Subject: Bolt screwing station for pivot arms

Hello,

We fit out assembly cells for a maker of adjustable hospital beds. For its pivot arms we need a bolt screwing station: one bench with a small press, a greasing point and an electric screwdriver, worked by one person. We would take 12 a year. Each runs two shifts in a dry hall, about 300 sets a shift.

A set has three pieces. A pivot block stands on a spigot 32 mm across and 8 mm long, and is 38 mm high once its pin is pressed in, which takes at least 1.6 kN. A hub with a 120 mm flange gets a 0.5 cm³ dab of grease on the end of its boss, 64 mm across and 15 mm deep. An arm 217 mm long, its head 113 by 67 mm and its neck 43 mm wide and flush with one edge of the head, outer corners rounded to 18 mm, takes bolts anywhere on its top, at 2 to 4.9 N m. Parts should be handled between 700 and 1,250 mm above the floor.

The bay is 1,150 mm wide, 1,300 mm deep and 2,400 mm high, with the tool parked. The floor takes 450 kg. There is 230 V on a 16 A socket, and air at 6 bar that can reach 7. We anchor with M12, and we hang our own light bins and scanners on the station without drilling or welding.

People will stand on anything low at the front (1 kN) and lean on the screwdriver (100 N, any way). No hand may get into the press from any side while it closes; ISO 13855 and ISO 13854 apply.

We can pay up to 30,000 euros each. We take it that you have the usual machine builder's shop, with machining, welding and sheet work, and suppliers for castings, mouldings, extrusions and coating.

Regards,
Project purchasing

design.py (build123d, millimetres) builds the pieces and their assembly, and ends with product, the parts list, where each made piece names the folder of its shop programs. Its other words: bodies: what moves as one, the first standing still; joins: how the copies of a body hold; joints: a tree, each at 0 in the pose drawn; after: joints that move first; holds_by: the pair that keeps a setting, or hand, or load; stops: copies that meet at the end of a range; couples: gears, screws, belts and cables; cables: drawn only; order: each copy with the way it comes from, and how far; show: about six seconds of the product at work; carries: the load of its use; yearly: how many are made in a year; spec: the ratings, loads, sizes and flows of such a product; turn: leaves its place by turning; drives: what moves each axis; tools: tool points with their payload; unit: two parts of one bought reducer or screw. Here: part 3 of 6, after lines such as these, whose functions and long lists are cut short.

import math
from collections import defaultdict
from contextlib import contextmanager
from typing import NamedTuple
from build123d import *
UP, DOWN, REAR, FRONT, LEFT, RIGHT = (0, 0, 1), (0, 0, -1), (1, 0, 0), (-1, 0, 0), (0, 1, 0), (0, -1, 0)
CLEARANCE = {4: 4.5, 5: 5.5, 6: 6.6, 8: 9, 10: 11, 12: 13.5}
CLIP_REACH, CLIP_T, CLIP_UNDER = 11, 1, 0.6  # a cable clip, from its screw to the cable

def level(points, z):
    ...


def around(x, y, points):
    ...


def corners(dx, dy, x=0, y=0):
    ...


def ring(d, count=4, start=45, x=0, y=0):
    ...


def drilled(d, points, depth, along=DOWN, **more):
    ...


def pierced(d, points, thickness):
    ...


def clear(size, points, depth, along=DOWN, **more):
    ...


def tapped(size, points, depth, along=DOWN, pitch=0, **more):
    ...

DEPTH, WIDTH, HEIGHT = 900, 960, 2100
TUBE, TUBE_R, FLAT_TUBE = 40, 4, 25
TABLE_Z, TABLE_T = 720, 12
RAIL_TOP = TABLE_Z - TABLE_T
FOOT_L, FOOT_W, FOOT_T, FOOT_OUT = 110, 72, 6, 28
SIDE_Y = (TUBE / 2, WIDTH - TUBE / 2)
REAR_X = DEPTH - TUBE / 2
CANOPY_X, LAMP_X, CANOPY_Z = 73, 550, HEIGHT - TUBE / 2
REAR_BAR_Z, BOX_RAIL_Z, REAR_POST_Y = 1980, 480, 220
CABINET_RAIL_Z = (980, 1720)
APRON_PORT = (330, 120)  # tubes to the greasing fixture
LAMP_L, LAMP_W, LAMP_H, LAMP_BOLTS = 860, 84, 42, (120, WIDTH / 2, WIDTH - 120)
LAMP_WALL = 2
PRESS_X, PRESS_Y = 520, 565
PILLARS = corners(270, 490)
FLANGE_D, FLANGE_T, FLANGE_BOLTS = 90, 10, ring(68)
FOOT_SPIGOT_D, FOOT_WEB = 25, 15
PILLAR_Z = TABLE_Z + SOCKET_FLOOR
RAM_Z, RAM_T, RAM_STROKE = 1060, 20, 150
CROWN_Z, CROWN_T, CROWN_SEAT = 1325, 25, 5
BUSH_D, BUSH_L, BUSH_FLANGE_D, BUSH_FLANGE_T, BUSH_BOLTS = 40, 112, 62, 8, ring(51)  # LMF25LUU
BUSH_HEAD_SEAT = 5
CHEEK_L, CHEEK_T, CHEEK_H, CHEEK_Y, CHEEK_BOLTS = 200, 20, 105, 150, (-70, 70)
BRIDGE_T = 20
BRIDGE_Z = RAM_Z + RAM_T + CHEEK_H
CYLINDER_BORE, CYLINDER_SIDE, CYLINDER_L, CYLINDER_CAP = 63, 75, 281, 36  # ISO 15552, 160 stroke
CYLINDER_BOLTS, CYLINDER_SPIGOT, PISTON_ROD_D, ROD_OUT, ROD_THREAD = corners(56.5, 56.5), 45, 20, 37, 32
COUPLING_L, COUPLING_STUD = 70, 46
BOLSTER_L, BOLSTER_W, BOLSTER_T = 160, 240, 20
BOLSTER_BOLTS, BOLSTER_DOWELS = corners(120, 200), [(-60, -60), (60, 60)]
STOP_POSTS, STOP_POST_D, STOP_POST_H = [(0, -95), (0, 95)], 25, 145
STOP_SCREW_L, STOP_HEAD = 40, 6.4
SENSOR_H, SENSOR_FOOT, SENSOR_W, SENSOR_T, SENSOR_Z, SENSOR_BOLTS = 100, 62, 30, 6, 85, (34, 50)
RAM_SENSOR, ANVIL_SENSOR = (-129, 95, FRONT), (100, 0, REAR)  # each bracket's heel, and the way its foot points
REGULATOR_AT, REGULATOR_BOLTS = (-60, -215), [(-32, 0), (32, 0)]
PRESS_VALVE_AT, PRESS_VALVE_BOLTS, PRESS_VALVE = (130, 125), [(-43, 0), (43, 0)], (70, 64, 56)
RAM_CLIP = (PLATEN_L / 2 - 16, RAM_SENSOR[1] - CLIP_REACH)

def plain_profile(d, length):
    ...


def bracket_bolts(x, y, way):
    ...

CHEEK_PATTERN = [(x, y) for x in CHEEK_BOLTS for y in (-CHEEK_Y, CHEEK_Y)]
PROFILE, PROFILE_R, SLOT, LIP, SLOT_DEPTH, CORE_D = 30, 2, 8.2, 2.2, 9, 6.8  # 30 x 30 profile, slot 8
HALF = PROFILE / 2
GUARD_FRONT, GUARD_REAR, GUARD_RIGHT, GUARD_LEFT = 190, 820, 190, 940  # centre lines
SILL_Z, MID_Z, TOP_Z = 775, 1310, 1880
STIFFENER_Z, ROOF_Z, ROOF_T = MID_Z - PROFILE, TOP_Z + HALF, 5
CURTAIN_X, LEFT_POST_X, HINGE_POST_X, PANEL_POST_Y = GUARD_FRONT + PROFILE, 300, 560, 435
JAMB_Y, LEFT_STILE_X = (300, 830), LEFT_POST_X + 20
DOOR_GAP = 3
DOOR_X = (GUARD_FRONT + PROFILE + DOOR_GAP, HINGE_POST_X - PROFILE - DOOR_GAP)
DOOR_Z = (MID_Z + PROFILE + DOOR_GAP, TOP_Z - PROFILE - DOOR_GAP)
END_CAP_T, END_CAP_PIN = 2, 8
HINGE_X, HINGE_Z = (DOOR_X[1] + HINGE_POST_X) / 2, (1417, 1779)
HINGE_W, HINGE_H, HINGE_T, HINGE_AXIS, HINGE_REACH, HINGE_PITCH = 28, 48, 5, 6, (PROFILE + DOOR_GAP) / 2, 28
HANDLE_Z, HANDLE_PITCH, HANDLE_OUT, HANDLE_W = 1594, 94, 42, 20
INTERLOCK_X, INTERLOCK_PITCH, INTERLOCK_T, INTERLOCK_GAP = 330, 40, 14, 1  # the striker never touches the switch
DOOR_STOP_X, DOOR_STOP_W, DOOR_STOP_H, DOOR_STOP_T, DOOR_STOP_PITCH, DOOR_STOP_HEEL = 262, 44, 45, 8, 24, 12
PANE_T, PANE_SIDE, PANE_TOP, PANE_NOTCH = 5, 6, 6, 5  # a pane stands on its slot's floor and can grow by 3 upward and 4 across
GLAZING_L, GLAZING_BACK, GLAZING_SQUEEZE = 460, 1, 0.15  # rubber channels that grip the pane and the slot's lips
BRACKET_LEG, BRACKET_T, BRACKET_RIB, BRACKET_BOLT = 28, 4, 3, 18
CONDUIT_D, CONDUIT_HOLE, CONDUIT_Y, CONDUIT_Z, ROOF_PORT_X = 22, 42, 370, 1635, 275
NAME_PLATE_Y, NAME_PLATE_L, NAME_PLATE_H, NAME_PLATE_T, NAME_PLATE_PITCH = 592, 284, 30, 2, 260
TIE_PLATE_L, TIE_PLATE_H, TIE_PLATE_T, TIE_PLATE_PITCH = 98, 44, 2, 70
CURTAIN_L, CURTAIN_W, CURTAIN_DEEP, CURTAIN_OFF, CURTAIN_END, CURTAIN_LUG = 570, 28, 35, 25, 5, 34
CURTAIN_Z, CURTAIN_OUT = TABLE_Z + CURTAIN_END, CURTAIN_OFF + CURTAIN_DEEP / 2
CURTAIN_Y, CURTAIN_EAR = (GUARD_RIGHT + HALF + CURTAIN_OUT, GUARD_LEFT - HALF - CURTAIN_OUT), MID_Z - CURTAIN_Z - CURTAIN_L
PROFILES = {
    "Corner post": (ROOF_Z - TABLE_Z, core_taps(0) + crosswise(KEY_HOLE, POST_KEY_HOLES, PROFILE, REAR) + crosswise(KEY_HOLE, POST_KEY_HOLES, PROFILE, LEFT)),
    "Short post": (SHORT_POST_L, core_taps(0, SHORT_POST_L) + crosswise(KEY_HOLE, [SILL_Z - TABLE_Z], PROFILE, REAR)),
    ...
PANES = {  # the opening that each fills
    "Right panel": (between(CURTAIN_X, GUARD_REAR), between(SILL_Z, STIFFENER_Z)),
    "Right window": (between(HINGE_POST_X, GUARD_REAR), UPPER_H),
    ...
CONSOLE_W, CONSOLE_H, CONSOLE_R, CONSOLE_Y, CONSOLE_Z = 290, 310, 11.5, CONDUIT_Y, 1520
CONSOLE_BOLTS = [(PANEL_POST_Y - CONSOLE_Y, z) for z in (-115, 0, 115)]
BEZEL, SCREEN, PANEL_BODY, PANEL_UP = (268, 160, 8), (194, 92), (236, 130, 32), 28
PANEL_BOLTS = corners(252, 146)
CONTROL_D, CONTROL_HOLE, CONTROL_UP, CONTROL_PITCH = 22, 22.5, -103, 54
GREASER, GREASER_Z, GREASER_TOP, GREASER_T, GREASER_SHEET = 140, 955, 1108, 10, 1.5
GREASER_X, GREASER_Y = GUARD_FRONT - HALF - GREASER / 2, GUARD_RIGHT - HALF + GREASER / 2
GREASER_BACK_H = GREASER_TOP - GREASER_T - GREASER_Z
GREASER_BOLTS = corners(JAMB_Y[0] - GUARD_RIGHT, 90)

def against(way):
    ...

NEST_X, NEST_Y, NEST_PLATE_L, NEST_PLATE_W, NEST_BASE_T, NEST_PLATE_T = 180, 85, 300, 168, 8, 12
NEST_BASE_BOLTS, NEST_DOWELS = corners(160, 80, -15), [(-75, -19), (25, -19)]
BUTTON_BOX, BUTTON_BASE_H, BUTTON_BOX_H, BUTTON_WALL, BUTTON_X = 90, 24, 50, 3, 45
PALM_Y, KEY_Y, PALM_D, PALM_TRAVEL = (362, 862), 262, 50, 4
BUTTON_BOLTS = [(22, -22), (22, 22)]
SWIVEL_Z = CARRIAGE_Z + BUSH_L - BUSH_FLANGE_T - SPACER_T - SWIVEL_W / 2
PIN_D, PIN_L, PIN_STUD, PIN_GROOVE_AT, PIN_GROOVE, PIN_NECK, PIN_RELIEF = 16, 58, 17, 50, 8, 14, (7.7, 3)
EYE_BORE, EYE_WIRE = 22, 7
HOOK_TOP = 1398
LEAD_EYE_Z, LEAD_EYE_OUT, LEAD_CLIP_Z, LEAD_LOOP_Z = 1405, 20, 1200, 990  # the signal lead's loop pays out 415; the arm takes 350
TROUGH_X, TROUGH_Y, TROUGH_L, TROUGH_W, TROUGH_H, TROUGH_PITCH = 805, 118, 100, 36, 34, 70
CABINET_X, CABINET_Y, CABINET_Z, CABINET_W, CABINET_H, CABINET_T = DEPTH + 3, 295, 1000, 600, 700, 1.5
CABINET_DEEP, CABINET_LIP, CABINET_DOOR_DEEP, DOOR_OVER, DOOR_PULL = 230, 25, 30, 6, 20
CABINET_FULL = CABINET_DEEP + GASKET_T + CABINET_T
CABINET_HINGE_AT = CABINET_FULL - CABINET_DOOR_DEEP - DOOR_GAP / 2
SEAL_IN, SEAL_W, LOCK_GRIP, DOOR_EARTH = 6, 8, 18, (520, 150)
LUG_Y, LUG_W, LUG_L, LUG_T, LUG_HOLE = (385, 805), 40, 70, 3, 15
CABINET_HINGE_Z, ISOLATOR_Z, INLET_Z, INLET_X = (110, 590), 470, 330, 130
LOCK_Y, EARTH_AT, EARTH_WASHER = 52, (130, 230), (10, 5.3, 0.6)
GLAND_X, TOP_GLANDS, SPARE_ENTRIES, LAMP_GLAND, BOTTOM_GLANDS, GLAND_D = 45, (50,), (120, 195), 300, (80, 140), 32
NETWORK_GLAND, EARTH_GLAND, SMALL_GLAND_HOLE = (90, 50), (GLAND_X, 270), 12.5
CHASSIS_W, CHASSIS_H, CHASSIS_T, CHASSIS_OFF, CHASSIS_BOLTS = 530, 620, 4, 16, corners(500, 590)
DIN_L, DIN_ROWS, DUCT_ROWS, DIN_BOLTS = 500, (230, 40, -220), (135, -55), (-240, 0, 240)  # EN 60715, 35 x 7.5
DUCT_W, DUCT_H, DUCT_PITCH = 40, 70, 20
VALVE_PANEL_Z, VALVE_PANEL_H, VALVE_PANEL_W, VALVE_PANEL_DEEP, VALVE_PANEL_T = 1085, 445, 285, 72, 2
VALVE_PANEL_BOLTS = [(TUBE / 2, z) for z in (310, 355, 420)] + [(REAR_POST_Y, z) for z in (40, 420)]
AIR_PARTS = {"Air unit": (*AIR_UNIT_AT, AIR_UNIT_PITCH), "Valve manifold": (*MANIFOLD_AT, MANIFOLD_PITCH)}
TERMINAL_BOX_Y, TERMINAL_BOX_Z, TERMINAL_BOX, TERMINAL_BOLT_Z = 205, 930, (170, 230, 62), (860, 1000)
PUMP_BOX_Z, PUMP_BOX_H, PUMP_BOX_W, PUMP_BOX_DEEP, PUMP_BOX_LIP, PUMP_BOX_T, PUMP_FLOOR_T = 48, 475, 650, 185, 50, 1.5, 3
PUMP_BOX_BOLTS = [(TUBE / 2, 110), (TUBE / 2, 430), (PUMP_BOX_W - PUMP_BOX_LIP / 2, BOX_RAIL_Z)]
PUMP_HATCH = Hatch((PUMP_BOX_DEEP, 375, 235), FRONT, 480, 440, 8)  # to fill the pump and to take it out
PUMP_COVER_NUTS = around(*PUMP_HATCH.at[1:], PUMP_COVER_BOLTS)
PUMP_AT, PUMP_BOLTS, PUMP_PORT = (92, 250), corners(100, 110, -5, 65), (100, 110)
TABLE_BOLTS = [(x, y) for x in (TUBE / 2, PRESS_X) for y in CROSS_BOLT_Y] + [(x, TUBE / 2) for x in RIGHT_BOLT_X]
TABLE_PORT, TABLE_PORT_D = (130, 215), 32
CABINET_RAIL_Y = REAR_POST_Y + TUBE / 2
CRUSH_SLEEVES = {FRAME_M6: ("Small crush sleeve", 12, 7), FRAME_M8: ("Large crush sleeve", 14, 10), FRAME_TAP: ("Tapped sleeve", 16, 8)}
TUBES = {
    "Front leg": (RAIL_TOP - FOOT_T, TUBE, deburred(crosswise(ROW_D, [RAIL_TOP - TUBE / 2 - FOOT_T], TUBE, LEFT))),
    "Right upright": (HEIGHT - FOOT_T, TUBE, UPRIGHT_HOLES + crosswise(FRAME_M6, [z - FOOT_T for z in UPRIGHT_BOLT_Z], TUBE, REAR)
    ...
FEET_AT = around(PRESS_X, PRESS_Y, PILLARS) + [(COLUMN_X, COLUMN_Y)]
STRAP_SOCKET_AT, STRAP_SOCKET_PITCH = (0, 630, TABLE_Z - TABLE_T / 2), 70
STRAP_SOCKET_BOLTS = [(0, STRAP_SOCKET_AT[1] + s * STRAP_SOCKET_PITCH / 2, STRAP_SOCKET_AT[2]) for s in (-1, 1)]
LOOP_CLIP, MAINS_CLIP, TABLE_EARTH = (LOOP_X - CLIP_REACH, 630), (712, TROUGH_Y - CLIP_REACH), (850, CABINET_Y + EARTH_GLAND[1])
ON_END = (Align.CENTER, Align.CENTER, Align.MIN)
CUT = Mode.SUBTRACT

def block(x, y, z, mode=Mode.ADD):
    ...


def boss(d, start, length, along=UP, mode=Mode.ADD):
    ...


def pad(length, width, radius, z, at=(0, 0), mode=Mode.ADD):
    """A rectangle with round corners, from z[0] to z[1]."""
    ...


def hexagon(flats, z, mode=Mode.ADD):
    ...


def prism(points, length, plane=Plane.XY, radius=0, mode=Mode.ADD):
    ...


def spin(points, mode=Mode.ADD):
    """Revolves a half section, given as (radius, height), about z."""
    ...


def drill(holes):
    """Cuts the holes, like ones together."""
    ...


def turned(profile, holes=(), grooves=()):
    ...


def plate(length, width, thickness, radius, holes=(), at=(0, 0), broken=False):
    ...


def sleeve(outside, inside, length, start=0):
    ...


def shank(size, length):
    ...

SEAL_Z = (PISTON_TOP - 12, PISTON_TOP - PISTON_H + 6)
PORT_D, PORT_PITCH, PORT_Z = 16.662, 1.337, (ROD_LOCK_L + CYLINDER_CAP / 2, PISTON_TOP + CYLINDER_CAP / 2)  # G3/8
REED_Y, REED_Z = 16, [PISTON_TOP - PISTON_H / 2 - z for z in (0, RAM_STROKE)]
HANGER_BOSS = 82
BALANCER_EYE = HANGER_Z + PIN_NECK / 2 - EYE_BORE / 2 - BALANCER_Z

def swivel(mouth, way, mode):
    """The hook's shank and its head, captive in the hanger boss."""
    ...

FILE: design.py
def make_drum_bearing():
    return sleeve(27.96, 12, 8)  # 6001


def make_balancer_spring():
    """A flat spiral from the shaft to the drum's wall."""
    turns, strip, width = 6, 1.2, 22
    step = (61 - strip - 6) / (2 * turns - 1)
    with BuildPart() as piece:
        with BuildSketch(Plane.XY.offset(20)):
            for k in range(2 * turns - 1):
                near, far = 6 + k * step, 6 + (k + 1) * step
                side = (-1) ** k
                with BuildLine():
                    for out in (0, strip):
                        ThreePointArc((side * (near + out), 0), (side * (near - far) / 2, side * ((near + far) / 2 + out)), (-side * (far + out), 0))
                    Line((side * near, 0), (side * (near + strip), 0))
                    Line((-side * far, 0), (-side * (far + strip), 0))
                make_face()
        extrude(amount=width)
    return piece.part


def make_rope_guide():
    with BuildPart() as piece:
        block((-15, 15), (-80, -74), (-40, 10))
        block((-9, 9), (-80, -74), (-34, 4), CUT)
    return piece.part


def eye():
    Torus((EYE_BORE + EYE_WIRE) / 2, EYE_WIRE / 2, rotation=(0, 90, 0))


def make_balancer_hook():
    with BuildPart() as piece:
        eye()
        boss(12, (0, 0, -EYE_BORE / 2 - 3), BALANCER_EYE - HANGER_BOSS - EYE_BORE / 2 - 3, DOWN)
        swivel((0, 0, HANGER_BOSS - BALANCER_EYE), DOWN, Mode.ADD)
    return piece.part


LOAD_EYE_Z = SWIVEL_Z - PIN_NECK / 2 + EYE_BORE / 2


def make_load_hook():
    top = HOOK_TOP - LOAD_EYE_Z
    with BuildPart() as piece:
        eye()
        spin([(0, 14), (4.5, 14), (4.5, 24), (8, 28), (8, 44), (4, 48), (4, 54), (6, 56), (6, top), (0, top)])
    return piece.part


def make_rope_buffer():
    return turned(plain_profile(26, 18))


# ================================================================ Bought: guard fittings


def hinge_leaf(side, knuckles):
    """A leaf on z = 0, its knuckles along y."""
    block(sorted((side * 6, side * HINGE_W)), (-HINGE_H / 2, HINGE_H / 2), (0, HINGE_T))
    for low, high in knuckles:
        boss(11, (0, low, HINGE_AXIS), high - low, LEFT)
        block(sorted((0, side * 6)), (low, high), (0.5, HINGE_T))
    drill(clear(5, [(side * HINGE_REACH, s * HINGE_PITCH / 2, HINGE_T) for s in (-1, 1)], HINGE_T))


def make_hinge_fixed_leaf():
    with BuildPart() as piece:
        hinge_leaf(1, [(-HINGE_H / 2, -10), (10, HINGE_H / 2)])
        fillet(piece.edges().filter_by(Axis.Z).group_by(Axis.X)[-1], 5)
        boss(5, (0, -10, HINGE_AXIS), 20, LEFT)
    return piece.part


def make_hinge_door_leaf():
    with BuildPart() as piece:
        hinge_leaf(-1, [(-9.9, 9.9)])
        fillet(piece.edges().filter_by(Axis.Z).group_by(Axis.X)[0], 5)
        boss(5.1, (0, -10, HINGE_AXIS), 20, LEFT, CUT)
    return piece.part


def make_door_handle():
    half = HANDLE_PITCH / 2
    with BuildPart() as piece:
        with BuildSketch(Plane.YZ.offset(-HANDLE_W / 2)) as bow:
            Rectangle(HANDLE_PITCH + 20, HANDLE_OUT, align=(Align.CENTER, Align.MIN))
            fillet(bow.vertices().group_by(Axis.Y)[-1], 18)
            RectangleRounded(HANDLE_PITCH - 18, 2 * (HANDLE_OUT - 12), 8, mode=CUT)
        extrude(amount=HANDLE_W)
        drill(clear(5, [(0, y, HANDLE_OUT) for y in (-half, half)], HANDLE_OUT, seat=(10.5, HANDLE_OUT - HINGE_T)))
    return piece.part


def make_end_cap():
    with BuildPart() as piece:
        pad(PROFILE, PROFILE, PROFILE_R, (0, END_CAP_T))
        spin([*shank(CORE_D + 0.08, END_CAP_PIN), (CORE_D / 2 + 0.04, 0), (0, 0)])
    return piece.part


def make_corner_bracket():
    side = BRACKET_LEG / 2
    with BuildPart() as piece:
        block((-side, side), (0, BRACKET_LEG), (0, BRACKET_T))
        block((-side, side), (0, BRACKET_T), (0, BRACKET_LEG))
        for x in (-side, side - BRACKET_RIB):
            prism([(BRACKET_T, BRACKET_T), (BRACKET_LEG, BRACKET_T), (BRACKET_T, BRACKET_LEG)], BRACKET_RIB, Plane.YZ.offset(x))
        drill(clear(5, [(0, BRACKET_BOLT, 0)], BRACKET_T, UP) + clear(5, [(0, 0, BRACKET_BOLT)], BRACKET_T, LEFT))
    return piece.part


def make_glazing_strip():
    """At its free size. Its origin is in the slot's mouth, z points into the slot and y along it."""
    outer, inner, ends = SLOT / 2 + GLAZING_SQUEEZE, PANE_T / 2 - GLAZING_SQUEEZE, (-GLAZING_L / 2, GLAZING_L / 2)
    with BuildPart() as piece:
        block((-outer, outer), ends, (0, SLOT_DEPTH))
        block((-inner, inner), ends, (0, SLOT_DEPTH - GLAZING_BACK), CUT)
    return piece.part


def interlock_body(thickness):
    pad(INTERLOCK_PITCH + 22, 26, 3, (0, thickness))
    drill(clear(5, [(s * INTERLOCK_PITCH / 2, 0, thickness) for s in (-1, 1)], thickness, seat=(10.5, thickness - HINGE_T)))


def make_door_interlock():
    with BuildPart() as piece:
        interlock_body(INTERLOCK_T)
        block((-13, 13), (-46, 13), (INTERLOCK_T, INTERLOCK_T + 12))
    return piece.part


def make_door_striker():
    with BuildPart() as piece:
        interlock_body(INTERLOCK_T - INTERLOCK_GAP)
    return piece.part


def make_curtain_bar():
    return plate(CURTAIN_W, CURTAIN_DEEP, CURTAIN_L, 4, at=(0, CURTAIN_OUT))


def make_curtain_lens():
    return plate(14, 1.5, CURTAIN_L, 0.5, at=(0, CURTAIN_OFF + CURTAIN_DEEP + 0.75))


def make_curtain_end():
    with BuildPart() as piece:
        pad(CURTAIN_W, CURTAIN_DEEP, 4, (0, CURTAIN_END), (0, CURTAIN_OUT))
        block((-10, 10), (0, CURTAIN_OFF), (0, CURTAIN_END))
        block((-10, 10), (0, HINGE_T), (CURTAIN_END, CURTAIN_EAR + 8))
        drill(clear(5, [(0, 0, CURTAIN_EAR)], HINGE_T, LEFT))
    return piece.part


def make_curtain_foot():
    with BuildPart() as piece:
        pad(CURTAIN_W, CURTAIN_DEEP, 4, (0, CURTAIN_END))
        pad(CURTAIN_LUG + 16, 20, 4, (0, CURTAIN_END), (CURTAIN_LUG / 2, 0))
        drill(clear(5, [(CURTAIN_LUG, 0, CURTAIN_END)], CURTAIN_END))
    return piece.part


def diffuser_foot(mode):
    for half, z in ((26, (LAMP_H - 20, LAMP_H - 18)), (26.5, (LAMP_H - 22, LAMP_H - 20))):
        block((-half, half), (10 - LAMP_L / 2, LAMP_L / 2 - 10), z, mode)


def make_lamp_housing():
    with BuildPart() as piece:
        pad(LAMP_W, LAMP_L, 4, (0, LAMP_H - 18))
        pad(LAMP_W - 2 * LAMP_WALL, LAMP_L - 20, 2, (LAMP_WALL, LAMP_H - 21), mode=CUT)
        drill(pierced(CLEARANCE[6], [(0, y - WIDTH / 2) for y in LAMP_BOLTS], LAMP_WALL))
        diffuser_foot(CUT)
    return piece.part


def make_lamp_diffuser():
    with BuildPart() as piece:
        block((-30, 30), (10 - LAMP_L / 2, LAMP_L / 2 - 10), (LAMP_H - 18, LAMP_H))
        fillet(piece.edges().filter_by(Axis.Y).group_by(Axis.Z)[-1], 16)
        diffuser_foot(Mode.ADD)
    return piece.part


# ================================================================ Bought: controls


def make_touch_panel():
    with BuildPart() as piece:
        pad(*BEZEL[:2], 5, (0, BEZEL[2]))
        chamfer(piece.edges().group_by(Axis.Z)[-1], 2)
        pad(*PANEL_BODY[:2], 3, (-PANEL_BODY[2], 0))
        pad(*SCREEN, 1, (BEZEL[2] - 2, BEZEL[2]), mode=CUT)
        drill(tapped(4, level(PANEL_BOLTS, 0), 7, UP))
    return piece.part


def make_touch_screen():
    return plate(*SCREEN, 1.5, 1)


def control_stem(length=36):
    """The threaded barrel of a 22 mm panel control (IEC 60947-5-1) under its bezel."""
    boss(CONTROL_D, (0, 0, 0), length, DOWN)
    spin([(0, 0), (15, 0), (15, 8), (13.5, 10), (0, 10)])


def make_start_button():
    with BuildPart() as piece:
        control_stem()
        spin([(0, 10), (12, 10), (12, 16), (10, 18), (0, 18)])
    return piece.part


def make_stop_button():
    return make_start_button()


def make_fault_lamp():
    return make_start_button()


def make_mode_selector():
    with BuildPart() as piece:
        control_stem()
        pad(7, 26, 3, (10, 24))
    return piece.part


def make_emergency_stop():
    with BuildPart() as piece:
        control_stem()
        spin([(0, 10), (11, 10), (11, 20), (20, 22), (20, 29), (14, 34), (0, 35)])
    return piece.part


def make_button_box_base():
    with BuildPart() as piece:
        pad(BUTTON_BOX, BUTTON_BOX, 12, (0, BUTTON_BASE_H))
        boss(16, (BUTTON_BOX / 2 - 1, 0, 12), 14, REAR)  # cable gland
        pad(BUTTON_BOX - 2 * BUTTON_WALL, BUTTON_BOX - 2 * BUTTON_WALL, 9, (BUTTON_WALL, BUTTON_BASE_H), mode=CUT)
        for x, y in BUTTON_BOLTS:
            boss(12, (x, y, 0), 16)
        drill(tapped(5, level(BUTTON_BOLTS, 0), 14, UP) + drilled(5, [(BUTTON_BOX / 2 + 13, 0, 12)], 18, FRONT))
    return piece.part


def make_button_box_lid():
    with BuildPart() as piece:
        pad(BUTTON_BOX, BUTTON_BOX, 12, (BUTTON_BASE_H, BUTTON_BOX_H))
        fillet(piece.edges().group_by(Axis.Z)[-1], 5)
        pad(BUTTON_BOX - 2 * BUTTON_WALL, BUTTON_BOX - 2 * BUTTON_WALL, 9, (BUTTON_BASE_H, BUTTON_BOX_H - BUTTON_WALL), mode=CUT)
        boss(CONTROL_D, (0, 0, BUTTON_BOX_H), BUTTON_WALL, DOWN, CUT)
        drill(drilled(7, level(corners(68, 68), BUTTON_BOX_H), 1.5))  # lid screws
    return piece.part


def make_button_box_plug():
    return turned(plain_profile(20, 3))


def make_palm_switch():
    with BuildPart() as piece:
        boss(CONTROL_D, (0, 0, 0), 34, DOWN)
        boss(38, (0, 0, 0), 14)
        boss(14.2, (0, 0, 14), 22, DOWN, CUT)
    return piece.part


def make_palm_head():
    under = 14 + PALM_TRAVEL
    with BuildPart() as piece:
        with BuildSketch(Plane.XZ):
            with BuildLine():
                Polyline((0, under + 17), (0, 0), (7, 0), (7, under), (PALM_D / 2 - 4, under), (PALM_D / 2, under + 5), (PALM_D / 2, under + 10))
                TangentArc((0, under + 17), (PALM_D / 2, under + 10), tangent=(1, 0))
            make_face()
        revolve(axis=Axis.Z)
    return piece.part


def make_key_box_base():
    return make_button_box_base()


def make_key_box_lid():
    return make_button_box_lid()


def make_key_box_plug():
    return make_button_box_plug()


def make_key_switch():
    with BuildPart() as piece:
        control_stem(34)
        boss(24, (0, -1, 21), 2, LEFT)
        boss(6, (0, -1, 26), 2, LEFT, CUT)
    return piece.part


def make_key_tag():
    with BuildPart() as piece:
        prism([(6, 10), (34, 10), (34, 26), (6, 30)], 3, Plane.XZ.offset(1), radius=3)
    return piece.part


def cable_clip(d, screw=4):
    """Its screw is at the origin; the cable runs along y."""
    with BuildPart() as piece:
        block((-5, CLIP_REACH), (-5, 5), (0, CLIP_T))
        boss(d + 2 * CLIP_T, (CLIP_REACH, -5, d / 2 + CLIP_UNDER), 10, LEFT)
        boss(d, (CLIP_REACH, -5, d / 2 + CLIP_UNDER), 10, LEFT, CUT)
        split(bisect_by=Plane.XY)
        drill(pierced(CLEARANCE[screw], [(0, 0)], CLIP_T))
    return piece.part


def make_small_cable_clip():
    return cable_clip(4)


def make_large_cable_clip():
    return cable_clip(7)


def make_post_cable_clip():
    return cable_clip(4, screw=5)


def make_wrist_strap_socket():
    bolts = clear(4, [(s * STRAP_SOCKET_PITCH / 2, 0, 10) for s in (-1, 1)], 10, seat=(8.5, 7))
    return plate(STRAP_SOCKET_PITCH + 16, 14, 10, 5, bolts + drilled(4, [(x, 0, 10) for x in (-12, 12)], 8))


def make_cable_trough():
    with BuildPart() as piece:
        block((-TROUGH_L / 2, TROUGH_L / 2), (-TROUGH_W / 2, TROUGH_W / 2), (0, TROUGH_H))
        block((-TROUGH_L / 2, TROUGH_L / 2), (2 - TROUGH_W / 2, TROUGH_W / 2 - 2), (2, TROUGH_H), CUT)
        drill(clear(5, [(s * TROUGH_PITCH / 2, 0, 2) for s in (-1, 1)], 2))
    return piece.part


TERMINAL_BOX_BOLTS = [(REAR_POST_Y - TERMINAL_BOX_Y, z - TERMINAL_BOX_Z) for z in TERMINAL_BOLT_Z]


def make_terminal_box():
    wide, high, deep = TERMINAL_BOX
    with BuildPart() as piece:
        pad(wide, high, 4, (0, deep))
        pad(wide - 6, high - 6, 1, (3, deep), mode=CUT)
        for x, y in TERMINAL_BOX_BOLTS:
            boss(14, (x, y, 0), 18)
        drill(tapped(6, level(TERMINAL_BOX_BOLTS, 0), 16, UP))
        block((-80, 80), (-25, 25), (3, 55))  # terminal strip
        block((-70, 80), (-high / 2, 3 - high / 2), (20, 57), CUT)  # cable entries
        block((22, 56), (high / 2 - 3, high / 2), (34, 46), CUT)
    return piece.part


def make_terminal_box_lid():
    return plate(*TERMINAL_BOX[:2], 6, 4)


def make_terminal_box_latch():
    return plate(14, 48, 4, 2)


# ================================================================ Bought: inside the cabinet


def make_conduit_gland():
    with BuildPart() as piece:
        boss(GLAND_D, (0, 0, 0), 12, DOWN)
        hexagon(41, (0, 8))
        spin([(0, 8), (19, 8), (19, 24), (15, 30), (0, 30)])
        boss(CONDUIT_D + 1, (0, 0, -12), 42, mode=CUT)
    return piece.part


def make_lamp_gland():
    with BuildPart() as piece:
        spin([(0, -8), (6, -8), (6, 5.5), (8.3, 5.5), (8.3, 17), (6, 22), (0, 22)])
        hexagon(15, (0, 3.5))
        boss(6.5, (0, 0, -8), 30, mode=CUT)
    return piece.part


def make_cable_gland():
    return make_lamp_gland()


def make_blanking_plug():
    with BuildPart() as piece:
        spin([(0, -12), (GLAND_D / 2, -12), (GLAND_D / 2, 0), (19, 0), (19, 6), (17, 8), (0, 8)])
        block((-12, 12), (-1.5, 1.5), (5, 8), CUT)
    return piece.part


def make_mains_inlet():
    with BuildPart() as piece:
        spin([(0, -24), (GLAND_D / 2, -24), (GLAND_D / 2, 0), (30, 0), (30, 6), (25, 8), (25, 48), (22, 48), (22, 10), (0, 10)])
        for x, y in ring(17.5, 3, 90):
            boss(5, (x, y, 10), 32)
    return piece.part


def make_isolator():
    with BuildPart() as piece:
        boss(CONTROL_D, (0, 0, 0), 24, DOWN)
        pad(64, 64, 6, (0, 8))
        boss(48, (0, 0, 8), 12)
        pad(12, 52, 4, (20, 36))
    return piece.part


def make_lock_housing():
    with BuildPart() as piece:
        spin([(7.1, 0.2 - LOCK_GRIP), (CONTROL_D / 2, 0.2 - LOCK_GRIP), (CONTROL_D / 2, 0), (14, 0), (13, 5), (7.1, 5)])
    return piece.part


def make_lock_spindle():
    with BuildPart() as piece:
        boss(14, (0, 0, -LOCK_GRIP), LOCK_GRIP + 5)
        boss(22, (0, 0, 5), 4)
        pad(8, 36, 3, (9, 24))
        block((-4, 4), (-4, 4), (-LOCK_GRIP - 2.5, -LOCK_GRIP))
        drill(tapped(5, [(0, 0, -LOCK_GRIP - 2.5)], 12, UP))
    return piece.part


def make_din_rail():
    side = [(13.5, 0), (13.5, 6.5), (17.5, 6.5), (17.5, 7.5), (12.5, 7.5), (12.5, 1)]
    with BuildPart() as piece:
        prism(side + [(-y, z) for y, z in reversed(side)], DIN_L, Plane.YZ.offset(-DIN_L / 2))
        drill(clear(4, [(x, 0, 1) for x in DIN_BOLTS], 1))
    return piece.part


def make_wire_duct():
    with BuildPart() as piece:
        block((-DIN_L / 2, DIN_L / 2), (-DUCT_W / 2, DUCT_W / 2), (0, DUCT_H))
        block((-DIN_L / 2, DIN_L / 2), (2 - DUCT_W / 2, DUCT_W / 2 - 2), (2, DUCT_H), CUT)
        with Locations((0, 0, 8)), GridLocations(DUCT_PITCH, 0, DIN_L // DUCT_PITCH, 1):
            Box(DUCT_PITCH / 2, DUCT_W, DUCT_H, align=ON_END, mode=CUT)
        drill(clear(4, [(x, 0, 2) for x in DIN_BOLTS], 2))
    return piece.part


def din_module(wide, high, deep, poles):
    """A housing that clips on the 35 mm rail, with a row of screw terminals above and below its nose."""
    with BuildPart() as piece:
        block((-wide / 2, wide / 2), (-high / 2, high / 2), (4.5, deep - 16))
        block((-wide / 2, wide / 2), (-high / 4, high / 4), (deep - 16, deep))
        block((-wide / 2, wide / 2), (-16.8, 16.8), (4.5, 6.5), CUT)
        block((-wide / 2, wide / 2), (-17.5, 17.5), (6.5, 7.5), CUT)
        with Locations((0, 0, deep - 20)), GridLocations(wide / poles, 0.75 * high, poles, 2):
            Cylinder(2, 4, align=ON_END, mode=CUT)
    return piece.part


def make_breaker():
    return din_module(36, 90, 78, 2)


def make_contactor():
    return din_module(45, 90, 94, 4)


def make_power_supply():
    return din_module(55, 120, 118, 5)


def make_controller():
    return din_module(150, 90, 90, 20)


def make_safety_relay():
    return din_module(22.5, 100, 120, 4)


def make_terminal_strip():
    return din_module(208, 50, 66, 40)


# ================================================================ Places and order of assembly

PLACES, BODIES, JOINS, ORDER, SCREWS = defaultdict(list), defaultdict(list, frame=[]), [], [], {}
open_steps, open_body = [ORDER], ["frame"]
SCREW_STANDARD = {"Cap": "ISO4762", "Button": "ISO7380", "Sunk": "ISO10642", "Set": "ISO4026"}


def at(point, way=UP, turn=0):
    """A place whose z points that way; if that is level, its y points up."""
    across = Vector(UP).cross(Vector(way))
    return Plane(point, across if across.length > 0.5 else REAR, way).location * Rot(0, 0, turn)


def shifted(point, way, distance):
    return tuple(p + w * distance for p, w in zip(point, way))


def step(copies, way, travel, **more):
    open_steps[-1].append({"put": copies, **({"from": way, "travel": travel} if way else {}), **more})


def copy_of(piece, place, body=None):
    PLACES[piece].append(place)
    name = f"{piece}-{len(PLACES[piece])}"
    BODIES[body or open_body[-1]].append(name)
    return name


def put(piece, place, way=None, travel=60, **joins):
    """One copy, the way it comes from, and what it is joined to, such as weld=[...]."""
    name = copy_of(piece, place)
    step([name], way, travel)
    JOINS.extend([name, other, kind] for kind, others in joins.items() for other in others)
    return name


def unit(parts, way=None, travel=60, **more):
    """The parts of one bought unit, in one step."""
    step([copy_of(*part) for part in parts], way, travel, **more)


def screws(kind, size, length, points, way=UP, run=4):
    piece = f"{kind} screw M{size}x{length}"
    SCREWS[piece] = {"bought": f"{SCREW_STANDARD[kind]} M{size}x{length}", "finish": "blackened steel" if kind in ("Cap", "Set") else "zinc steel"}
    for point in points:
        put(piece, at(point, way), way, length + run)


@contextmanager
def group(name, way=None, travel=60):
    """What is built aside and then goes in as one."""
    open_steps.append([])
    yield
    inner = open_steps.pop()
    open_steps[-1].append({"group": name, "steps": inner})
    step(["@" + name], way, travel)


@contextmanager
def moving(body):
    open_body.append(body)
    yield
    open_body.pop()


def fit_clip(size, point, way, turn):
    put(f"{size} cable clip", at(point, way, turn), way)
    screws("Button", 4, 8, [shifted(point, way, CLIP_T)], way)


def fit_bumper(point, way, host):
    put("Bumper", at(point, against(way)), way, 10, glue=[host])


def weld_frame():
    legs, uprights, floor_rails, rails, arms = [], [], [], [], []
    floor_z, rail_z = FOOT_T + FLAT_TUBE / 2, RAIL_TOP - TUBE / 2

    def side_frame(side, y, edge, turn):
        floor_rails.append(put("Floor side rail", at((TUBE, y, floor_z), REAR)))
        legs.append(put("Front leg", at((TUBE / 2, y, FOOT_T)), FRONT, weld=floor_rails[-1:]))
        uprights.append(put(f"{side} upright", at((REAR_X, y, FOOT_T)), REAR, weld=floor_rails[-1:]))
        for x, post in ((FOOT_L / 2 - TUBE_R, legs[-1]), (DEPTH + TUBE_R - FOOT_L / 2, uprights[-1])):
            put("Foot", at((x, edge, 0), UP, turn), DOWN, weld=[post])
        rails.append(put(f"{side} rail", at((TUBE, y, rail_z), REAR), UP, weld=[legs[-1], uprights[-1]]))
        arms.append(put("Canopy arm", at((CANOPY_X, y, CANOPY_Z), REAR), UP, weld=uprights[-1:]))
        put("Tube cap", at((CANOPY_X, y, CANOPY_Z), FRONT), FRONT, weld=arms[-1:])
        put("Tube cap", at((REAR_X, y, HEIGHT)), UP, weld=uprights[-1:])

    side_frame("Right", SIDE_Y[0], 0, 0)
    spans = [("Floor cross rail", TUBE / 2, floor_z, legs), ("Floor cross rail", DEPTH / 2, floor_z, floor_rails),
             ("Floor cross rail", REAR_X, floor_z, uprights),
             ("Table rail", TUBE / 2, rail_z, legs), ("Table rail", PRESS_X, rail_z, rails), ("Cross rail", REAR_X, rail_z, uprights),
             ("Box rail", REAR_X, BOX_RAIL_Z, uprights), ("Cross rail", REAR_X, REAR_BAR_Z, uprights), ("Cross rail", REAR_X, CANOPY_Z, uprights),
             ("Lamp rail", LAMP_X, CANOPY_Z, arms), ("Cross rail", CANOPY_X + TUBE / 2, CANOPY_Z, arms)]
    cross = [put(piece, at((x, TUBE, z), LEFT), LEFT, weld=ends[:1]) for piece, x, z, ends in spans]
    with group("left side frame", LEFT):
        side_frame("Left", SIDE_Y[1], WIDTH, 180)
    JOINS.extend([name, span[3][1], "weld"] for name, span in zip(cross, spans))
    post = put("Rear post", at((REAR_X, REAR_POST_Y, RAIL_TOP)), REAR, weld=["Cross rail-1", "Cross rail-2"])
    for z in CABINET_RAIL_Z:
        put("Cabinet rail", at((REAR_X, CABINET_RAIL_Y, z), LEFT), REAR, weld=[post, uprights[1]])
    put("Apron", at((REAR_X + 8, 0, BOX_RAIL_Z + TUBE / 2), REAR), REAR, weld=["Box rail-1", "Cross rail-1"])
    put("Sign disc", at((CANOPY_X, WIDTH / 2, CANOPY_Z - 12), FRONT), FRONT, weld=cross[-1:])
    for tube, (_, _, holes) in TUBES.items():
        for k, place in enumerate(PLACES[tube], 1):
            for hole in (h for h in holes if h.d in CRUSH_SLEEVES):
                mouth = place * Plane(hole.at, z_dir=hole.along).location
                put(CRUSH_SLEEVES[hole.d][0], mouth, [round(v) for v in Plane(mouth).z_dir], TUBE + 5, weld=[f"{tube}-{k}"])


def fit_table():
    with group("welded frame"):  # MIG welded, then powder coated
        weld_frame()
    put("Table top", at((0, 0, RAIL_TOP)), UP)
    put("Table grommet", at((*TABLE_PORT, RAIL_TOP)), UP, 20)
    put("Apron grommet", PLACES["Apron"][0] * Pos(*APRON_PORT), REAR, 20)
    screws("Sunk", 8, 25, level(TABLE_BOLTS, TABLE_Z))
    fit_clip("Small", (*LOOP_CLIP, TABLE_Z), UP, 0)
    fit_clip("Large", (*MAINS_CLIP, TABLE_Z), UP, 90)
    put("Earth washer", at((*TABLE_EARTH, TABLE_Z)), UP)
    screws("Button", 5, 10, [(*TABLE_EARTH, TABLE_Z + EARTH_WASHER[2])])
    put("Wrist strap socket", at(STRAP_SOCKET_AT, FRONT), FRONT)
    screws("Button", 4, 10, [shifted(point, FRONT, 3) for point in STRAP_SOCKET_BOLTS], FRONT)
    for point in level(around(NEST_X, NEST_Y, NEST_DOWELS) + around(PRESS_X, PRESS_Y, BOLSTER_DOWELS), RAIL_TOP):
        put("Dowel", at(point), UP, 25, press=["Table top-1"])


CHASSIS_X, CHASSIS_Y, CHASSIS_Z = CABINET_X + CHASSIS_OFF + CHASSIS_T, CABINET_Y + CABINET_W / 2, CABINET_Z + CABINET_H / 2
CABINET_LEFT, CABINET_HINGE_X = CABINET_Y + CABINET_W, CABINET_X + CABINET_HINGE_AT
HINGE_FACE = CABINET_LEFT + DOOR_OVER
LOCK_AT = (CABINET_X + CABINET_FULL, CABINET_Y + LOCK_Y, CHASSIS_Z)
DIN_MODULES = [[("Power supply", -120), ("Contactor", -20), ("Contactor", 40), ("Breaker", 120), ("Breaker", 160), ("Breaker", 200)],
               [("Controller", -140), ("Safety relay", 20), ("Safety relay", 60), ("Safety relay", 100)],
               [("Terminal strip", -120)]]


def on_chassis(u, v, out=0):
    return CHASSIS_X + out, CHASSIS_Y + u, CHASSIS_Z + v


def in_cabinet(x, y, z):
    return CABINET_X + x, CABINET_Y + y, CABINET_Z + z


def through_wall(piece, nut_piece, point, way, wall):
    put(piece, at(point, way), way, 45)
    put(nut_piece, at(shifted(point, way, -wall), against(way)), against(way), 38)


def fit_earth_stud(point, way, sheet):
    put("Earth stud", at(point, way), against(way), 15, press=[sheet])
    put("Earth washer", at(shifted(point, way, CABINET_T), way), way, 15)
    put("Earth nut", at(shifted(point, way, CABINET_T + EARTH_WASHER[2]), way), way, 15)


def fit_cabinet():
    with group("cabinet", REAR):
        shell = put("Cabinet body", at(in_cabinet(0, 0, 0)))
        put("Cabinet floor", at(in_cabinet(0, 0, -CABINET_T)), DOWN, weld=[shell])
        put("Cabinet top", at(in_cabinet(0, 0, CABINET_H)), UP, weld=[shell])
        rim = CABINET_DEEP - CABINET_T
        for z in (CABINET_LIP / 2, CABINET_H - CABINET_LIP / 2):
            put("Cabinet lip", at(in_cabinet(rim, CABINET_W / 2, z), REAR), REAR, weld=[shell])
        put("Lock keeper", Plane(in_cabinet(rim, CABINET_LIP, CABINET_H / 2), UP, RIGHT).location, LEFT, weld=[shell])
        for z, turn in zip(CABINET_RAIL_Z, (180, 0)):
            for y in LUG_Y:
                put("Cabinet lug", at((DEPTH, y, z), REAR, turn), FRONT, weld=[shell])
        for u, v in CHASSIS_BOLTS:
            put("Chassis standoff", at((CABINET_X, CHASSIS_Y + u, CHASSIS_Z + v), REAR), FRONT, 20, press=[shell])
        hinge_z = [CABINET_Z + z + s * HINGE_PITCH / 2 for z in CABINET_HINGE_Z for s in (-1, 1)]
        for z in hinge_z:
            put("Hinge clinch nut", at((CABINET_HINGE_X - HINGE_REACH, CABINET_LEFT - CABINET_T, z), RIGHT), RIGHT, 10, press=[shell])
        fit_earth_stud(in_cabinet(EARTH_AT[0], CABINET_W, EARTH_AT[1]), RIGHT, shell)
        with group("chassis", REAR, 250):
            put("Chassis plate", at(on_chassis(0, 0, -CHASSIS_T), REAR))
            for v, modules in zip(DIN_ROWS, DIN_MODULES):
                din = put("DIN rail", at(on_chassis(0, v), REAR), REAR)
                screws("Button", 4, 8, [on_chassis(u, v, 1) for u in DIN_BOLTS], REAR)
                for piece, u in modules:
                    put(piece, at(on_chassis(u, v), REAR), REAR, 130, snap=[din])
            for v in DUCT_ROWS:
                put("Wire duct", at(on_chassis(0, v), REAR), REAR, 130)
                screws("Button", 4, 8, [on_chassis(u, v, 2) for u in DIN_BOLTS], REAR)
        screws("Button", 6, 12, [on_chassis(u, v) for u, v in CHASSIS_BOLTS], REAR)
        for y in BOTTOM_GLANDS:
            through_wall("Conduit gland", "Gland nut", in_cabinet(GLAND_X, y, -CABINET_T), DOWN, CABINET_T)
        for y in TOP_GLANDS:
            through_wall("Conduit gland", "Gland nut", in_cabinet(GLAND_X, y, CABINET_H + CABINET_T), UP, CABINET_T)
        through_wall("Lamp gland", "Lamp gland nut", in_cabinet(GLAND_X, LAMP_GLAND, CABINET_H + CABINET_T), UP, CABINET_T)
        for y in SPARE_ENTRIES:
            through_wall("Blanking plug", "Gland nut", in_cabinet(GLAND_X, y, CABINET_H + CABINET_T), UP, CABINET_T)
        through_wall("Cable gland", "Cable gland nut", in_cabinet(*NETWORK_GLAND, CABINET_H + CABINET_T), UP, CABINET_T)
        through_wall("Cable gland", "Cable gland nut", in_cabinet(*EARTH_GLAND, -CABINET_T), DOWN, CABINET_T)
        through_wall("Mains inlet", "Gland nut", in_cabinet(INLET_X, CABINET_W, INLET_Z), LEFT, CABINET_T)
        through_wall("Isolator", "Panel nut", in_cabinet(INLET_X, CABINET_W, ISOLATOR_Z), LEFT, CABINET_T)
        put("Door seal", at(in_cabinet(CABINET_DEEP, CABINET_W / 2, CABINET_H / 2), REAR), REAR, glue=[shell])
        with group("cabinet door", REAR), moving("cabinet door"):
            door = put("Cabinet door", at(in_cabinet(CABINET_FULL - CABINET_DOOR_DEEP, 0, DOOR_GAP / 2)))
            fit_earth_stud(in_cabinet(CABINET_FULL, *DOOR_EARTH), FRONT, door)
            for z in hinge_z:
                put("Hinge clinch nut", at((CABINET_HINGE_X + HINGE_REACH, HINGE_FACE - CABINET_T, z), RIGHT), RIGHT, 10, press=[door])
            unit([("Lock housing", at(LOCK_AT, REAR)), ("Lock spindle", at(LOCK_AT, REAR), "cabinet lock")], REAR)
            put("Panel nut", at(shifted(LOCK_AT, FRONT, CABINET_T), FRONT), FRONT, 45)
            with moving("cabinet lock"):
                put("Lock tongue", at(shifted(LOCK_AT, FRONT, LOCK_GRIP + 3), REAR), FRONT, 10)
                screws("Button", 5, 10, [shifted(LOCK_AT, FRONT, LOCK_GRIP + 3)], FRONT)
        open_steps[-1][-1] = {"put": ["@cabinet door"], "path": [[0, 16, 0], [60, 0, 0]]}  # the tongue goes in behind the lip
        for z in CABINET_HINGE_Z:
            put("Hinge shim", at((CABINET_HINGE_X - HINGE_REACH, CABINET_LEFT, CABINET_Z + z), LEFT), LEFT)
            place = at((CABINET_HINGE_X, HINGE_FACE, CABINET_Z + z), LEFT)
            unit([("Hinge fixed leaf", place), ("Hinge door leaf", place, "cabinet door")], LEFT)
        screws("Button", 5, 16, [(CABINET_HINGE_X - HINGE_REACH, HINGE_FACE + HINGE_T, z) for z in hinge_z], LEFT)
        with moving("cabinet door"):
            screws("Button", 5, 10, [(CABINET_HINGE_X + HINGE_REACH, HINGE_FACE + HINGE_T, z) for z in hinge_z], LEFT)
    for y, z in [(y, z) for y in LUG_Y for z in CABINET_RAIL_Z]:
        screws("Button", 8, 55, [(DEPTH - TUBE, y, z)], FRONT)
        put("Frame nut", at((CABINET_X, y, z), REAR), REAR, 15)


PUMP_PLACE = (DEPTH + PUMP_AT[0], PUMP_AT[1], PUMP_BOX_Z)
PUMP_PARTS = ["Pump foot", "Pump body", "Pump air motor", "Pump end cap", "Grease barrel", "Grease follower", "Follower spring", "Barrel lid"]


def fit_rear_boxes():
    with group("valve panel", REAR):
        panel = put("Valve panel", at((DEPTH, 0, VALVE_PANEL_Z)))
        for y, z in VALVE_PANEL_BOLTS:
            put("Box clinch nut", at((DEPTH + VALVE_PANEL_T, y, VALVE_PANEL_Z + z), REAR), REAR, 10, press=[panel])
        for piece, (y, z, pitch) in AIR_PARTS.items():
            put(piece, at((DEPTH + VALVE_PANEL_T, y, VALVE_PANEL_Z + z), REAR), REAR, 80)
            screws("Button", 5, 12, [(DEPTH, y + s * pitch / 2, VALVE_PANEL_Z + z) for s in (-1, 1)], FRONT)
    screws("Button", 6, 50, [(DEPTH - TUBE, y, VALVE_PANEL_Z + z) for y, z in VALVE_PANEL_BOLTS], FRONT)
    place = at((DEPTH, TERMINAL_BOX_Y, TERMINAL_BOX_Z), REAR)
    latches = [at((DEPTH + TERMINAL_BOX[2], TERMINAL_BOX_Y - TERMINAL_BOX[0] / 2, TERMINAL_BOX_Z + z), RIGHT) for z in (-88, 88)]
    unit([("Terminal box", place), ("Terminal box lid", place * Pos(0, 0, TERMINAL_BOX[2]))] + [("Terminal box latch", p) for p in latches], REAR)
    screws("Button", 6, 55, [(DEPTH - TUBE, REAR_POST_Y, z) for z in TERMINAL_BOLT_Z], FRONT)
    with group("pump box", REAR):
        box = put("Pump box", at((DEPTH, 0, PUMP_BOX_Z)))
        for y, z in PUMP_BOX_BOLTS:
            put("Box clinch nut", at((DEPTH + PUMP_BOX_T, y, z), REAR), REAR, 10, press=[box])
        for y, z in PUMP_COVER_NUTS:
            put("Box clinch nut", at((DEPTH + PUMP_BOX_DEEP - PUMP_BOX_T, y, PUMP_BOX_Z + z), FRONT), FRONT, 10, press=[box])
        put("Pump box floor", at((DEPTH, 0, PUMP_BOX_Z - PUMP_FLOOR_T)), DOWN, weld=[box])
        put("Pump box top", at((DEPTH, 0, PUMP_BOX_Z + PUMP_BOX_H)), UP, weld=[box])
        put("Pump box grommet", PLACES["Pump box top"][0] * Pos(*PUMP_PORT), UP, 20)
        unit([(piece, at(PUMP_PLACE)) for piece in PUMP_PARTS], path=[[0, 0, 19], [220, 0, 0]])  # over the hatch's sill
        screws("Button", 6, 12, level(around(*PUMP_PLACE[:2], PUMP_BOLTS), PUMP_BOX_Z - PUMP_FLOOR_T), DOWN)
    screws("Button", 6, 50, [(DEPTH - TUBE, y, z) for y, z in PUMP_BOX_BOLTS], FRONT)
    put("Pump box cover", PLACES["Pump box"][0] * at(PUMP_HATCH.at, REAR), REAR)
    screws("Button", 6, 12, [(DEPTH + PUMP_BOX_DEEP + PUMP_BOX_T, y, PUMP_BOX_Z + z) for y, z in PUMP_COVER_NUTS], REAR)


def stand_pillar(piece, x, y):
    with group(f"{piece.lower()} at {x:g} {y:g}", UP):
        put("Pillar foot", at((x, y, TABLE_Z)))
        put(piece, at((x, y, PILLAR_Z)), UP)
        screws("Cap", 10, 30, [(x, y, PILLAR_Z - FOOT_WEB)], DOWN)


def bolt_foot(x, y):
    screws("Cap", 8, 20, level(around(x, y, FLANGE_BOLTS), TABLE_Z + FLANGE_T), run=200)


def in_press(points, z):
    return level(around(PRESS_X, PRESS_Y, points), z)


CYLINDER_Z = CROWN_Z + CROWN_T
THROTTLE_AT = [(PRESS_X + CYLINDER_SIDE / 2, PRESS_Y, CYLINDER_Z + z) for z in PORT_Z]

REED_AT = [(PRESS_X + CYLINDER_SIDE / 2 - 2, PRESS_Y + REED_Y, CYLINDER_Z + z) for z in REED_Z]


def fit_sensor_bracket(spot, z):
    x, y, way = PRESS_X + spot[0], PRESS_Y + spot[1], spot[2]
    put("Sensor bracket", at((x, y + way[0] * SENSOR_W / 2, z), (0, -way[0], 0)), UP, 10)
    screws("Button", 5, 16, level(bracket_bolts(x, y, way), z + SENSOR_T))
    return x, y, z + SENSOR_Z


def fit_press():
    def middle(z):
        return PRESS_X, PRESS_Y, z

    bed, deck = TABLE_Z + BOLSTER_T, RAM_Z + RAM_T
    with group("bolster", UP):
        put("Bolster", at(middle(TABLE_Z)))
        for x, y, _ in in_press(STOP_POSTS, 0):
            put("Stop post", at((x, y, bed)), UP)
            screws("Sunk", 8, 35, [(x, y, TABLE_Z)], DOWN)
            with group(f"stop screw at {y:g}", UP):
                put("Stop screw", at((x, y, RAM_Z - RAM_STROKE - STOP_HEAD)))
                put("Stop nut", at((x, y, bed + STOP_POST_H)), DOWN, 30)
    screws("Cap", 8, 30, in_press(BOLSTER_BOLTS, bed))
    put("Anvil", at(middle(bed)), UP)
    screws("Cap", 8, 25, in_press(FLANGE_BOLTS, bed + FLANGE_T))
    eye_at = fit_sensor_bracket(ANVIL_SENSOR, TABLE_Z)
    with group("anvil sensor", FRONT, 18):
        put("Part sensor", at(shifted(eye_at, REAR, 14), FRONT))
        put("Sensor nut", at(eye_at, FRONT), REAR, 25)
    put("Sensor nut", at(shifted(eye_at, REAR, SENSOR_T), REAR), REAR, 20)
    for x, y in FEET_AT[:4]:
        stand_pillar("Pillar", x, y)
    with group("ram", UP, 380), moving("ram"):
        put("Ram plate", at(middle(RAM_Z)))
        for x, y in FEET_AT[:4]:
            put("Pillar bushing", at((x, y, RAM_Z), DOWN), DOWN, BUSH_L)
            screws("Cap", 5, 16, level(around(x, y, BUSH_BOLTS), RAM_Z - BUSH_FLANGE_T + BUSH_HEAD_SEAT), DOWN)
        fit_clip("Small", in_press([RAM_CLIP], deck)[0], UP, 90)
        put("Punch", at(middle(RAM_Z), DOWN), DOWN)
        screws("Cap", 8, 25, in_press(FLANGE_BOLTS, RAM_Z - FLANGE_T), DOWN)
        eye_at = fit_sensor_bracket(RAM_SENSOR, deck)
        put("Height sensor", at(eye_at, REAR), REAR, 20)
        put("Sensor nut", at(shifted(eye_at, FRONT, SENSOR_T), FRONT), FRONT, 20)
        for y in (-CHEEK_Y, CHEEK_Y):
            put("Cheek", at((PRESS_X, PRESS_Y + y + CHEEK_T / 2, deck + CHEEK_H / 2), RIGHT), UP)
        screws("Cap", 8, 35, in_press(CHEEK_PATTERN, RAM_Z), DOWN)
        put("Bridge", at(middle(BRIDGE_Z)), UP)
        screws("Cap", 8, 35, in_press(CHEEK_PATTERN, BRIDGE_Z + BRIDGE_T))
        with group("coupling", UP):
            put("Floating coupling", at(middle(CYLINDER_Z - ROD_OUT - 10 - COUPLING_L)))
            put("Rod nut", at(middle(BRIDGE_Z + BRIDGE_T)), DOWN, 35)
    put("Crown plate", at(middle(CROWN_Z)), UP)
    for x, y in FEET_AT[:4]:  # ram and crown have settled the feet within their spigots' play
        bolt_foot(x, y)
    screws("Cap", 10, 35, in_press(PILLARS, CYLINDER_Z))
    with group("cylinder", UP, 90):
        place = at(middle(CYLINDER_Z))
        unit([("Cylinder barrel", place), ("Rod lock", place), ("Piston rod", place, "ram")] + [("Piston seal", place * Pos(0, 0, z), "ram") for z in SEAL_Z]
             + [("Port throttle", at(point, REAR, turn)) for point, turn in zip(THROTTLE_AT, (180, 0))]
             + [("Cylinder switch", at(point)) for point in REED_AT])
        with moving("ram"):
            put("Rod nut", at(middle(CYLINDER_Z - ROD_OUT - 10)), DOWN, 35)
    screws("Cap", 8, 40, in_press(CYLINDER_BOLTS, CROWN_Z), DOWN)
    for piece, spot, bolts in (("Force regulator", REGULATOR_AT, REGULATOR_BOLTS), ("Press valve", PRESS_VALVE_AT, PRESS_VALVE_BOLTS)):
        put(piece, at(in_press([spot], CYLINDER_Z)[0]), UP)
        screws("Button", 6, 16, in_press(around(*spot, bolts), CYLINDER_Z + 4))


def end_screws(piece, start, along, ends=(0, 1)):
    """The screws in a profile's core, whose heads slide into the next profile's slot."""
    for end in ends:
        screws("Button", 8, 20, [shifted(start, along, PROFILES[piece][0] + LIP if end else -LIP)], along if end else against(along))


def member(piece, start, along, way=None, travel=60, ends=(0, 1), nuts=()):
    """A guard profile with its slot nuts and end screws."""
    length = PROFILES[piece][0]
    with group(f"{piece.lower()} {len(PLACES[piece]) + 1}", way, travel):
        put(piece, at(start, along))
        for point, face in sorted(nuts, key=lambda n: Vector(n[0]).dot(Vector(along))):
            left = length - (Vector(point) - Vector(start)).dot(Vector(along))
            put("Slot nut", Plane(point, Vector(along).cross(Vector(face)), face).location, along, left + 10)
        end_screws(piece, start, along, ends)


def glaze(piece, a, b, foot, way, travel):
    """A pane between the posts at a and b, standing at that height, with a strip on each upright edge; a skirt has one along its top."""
    width, height = PANES[piece]
    place = at(((a[0] + b[0]) / 2, (a[1] + b[1]) / 2, foot), (Vector(b) - Vector(a)).normalized().cross(Vector(UP)))
    sides = [((s * width / 2, SLOT_DEPTH + height / 2, 0), (s, 0, 0)) for s in (-1, 1)]
    with group(f"glazed {piece.lower()} {len(PLACES[piece]) + 1}", way, travel):
        sheet = put(piece, place * Pos(0, 0, -PANE_T / 2))
        for mouth, outward in sides if height > GLAZING_L else [((0, SLOT_DEPTH + height, 0), LEFT)]:
            seat = place * Plane(mouth, UP, outward).location
            put("Glazing strip", seat, [round(v) for v in Plane(seat).z_dir], 10, clamp=[sheet])


def seat_glazing():
    """Each strip is squeezed in the slot of the profile behind it."""
    for k, seat in enumerate(PLACES["Glazing strip"], 1):
        for piece, (length, _) in PROFILES.items():
            for n, place in enumerate(PLACES[piece], 1):
                core = (place.inverse() * seat * Pos(0, 0, HALF)).position
                if math.hypot(core.X, core.Y) < 1 and 0 < core.Z < length:
                    JOINS.append([f"Glazing strip-{k}", f"{piece}-{n}", "clamp"])


RIGHT_FACE, FRONT_FACE = GUARD_RIGHT - HALF, GUARD_FRONT - HALF
HINGE_BOLT_Z = [z + s * HINGE_PITCH / 2 for z in HINGE_Z for s in (-1, 1)]
POST_HINGE_NUTS, DOOR_HINGE_NUTS = ([(x, RIGHT_FACE, z) for z in HINGE_BOLT_Z] for x in (HINGE_POST_X, DOOR_X[1]))
HANDLE_NUTS = [(DOOR_X[0], RIGHT_FACE, HANDLE_Z + s * HANDLE_PITCH / 2) for s in (-1, 1)]
INTERLOCK_NUTS, STRIKER_NUTS = ([(INTERLOCK_X + s * INTERLOCK_PITCH / 2, GUARD_RIGHT + HALF, z) for s in (-1, 1)] for z in (TOP_Z, DOOR_Z[1]))
TIE_NUTS = [(GUARD_FRONT + x, RIGHT_FACE, STIFFENER_Z) for x in (0, TIE_PLATE_PITCH)]
NAME_NUTS = [(FRONT_FACE, NAME_PLATE_Y + s * NAME_PLATE_PITCH / 2, TOP_Z) for s in (-1, 1)]
CONSOLE_NUTS = [(FRONT_FACE, CONSOLE_Y + u, CONSOLE_Z + v) for u, v in CONSOLE_BOLTS]
GREASER_NUTS = [(FRONT_FACE, GREASER_Y + u, GREASER_Z + GREASER_BACK_H / 2 + v) for u, v in GREASER_BOLTS]
CURTAIN_SIDES = [(GUARD_RIGHT + HALF, LEFT), (GUARD_LEFT - HALF, RIGHT)]
CURTAIN_NUTS = [[(CURTAIN_X, y, MID_Z)] for y, _ in CURTAIN_SIDES]
DOOR_STOP_NUTS = [[(DOOR_STOP_X + s * DOOR_STOP_PITCH / 2, GUARD_RIGHT + HALF, z) for s in (-1, 1)] for z in (MID_Z, TOP_Z)]
BRACKET_AT = (GUARD_FRONT, JAMB_Y[1] - HALF, MID_Z - HALF)
JAMB_NUTS, LINTEL_NUTS = ([shifted(BRACKET_AT, way, BRACKET_BOLT)] for way in (DOWN, RIGHT))
LEAD_CLIP_AT, LEAD_EYE_AT = ((GUARD_REAR, RIGHT_FACE, z) for z in (LEAD_CLIP_Z, LEAD_EYE_Z))


def facing(face, points):
    return [(point, face) for point in points]


def slot_screws(points, face, grip, kind="Button", run=20):
    length = max(stock for stock in (8, 10, 12, 16) if stock < grip + SLOT_DEPTH)
    screws(kind, 5, length, [shifted(point, face, grip) for point in points], face, run)
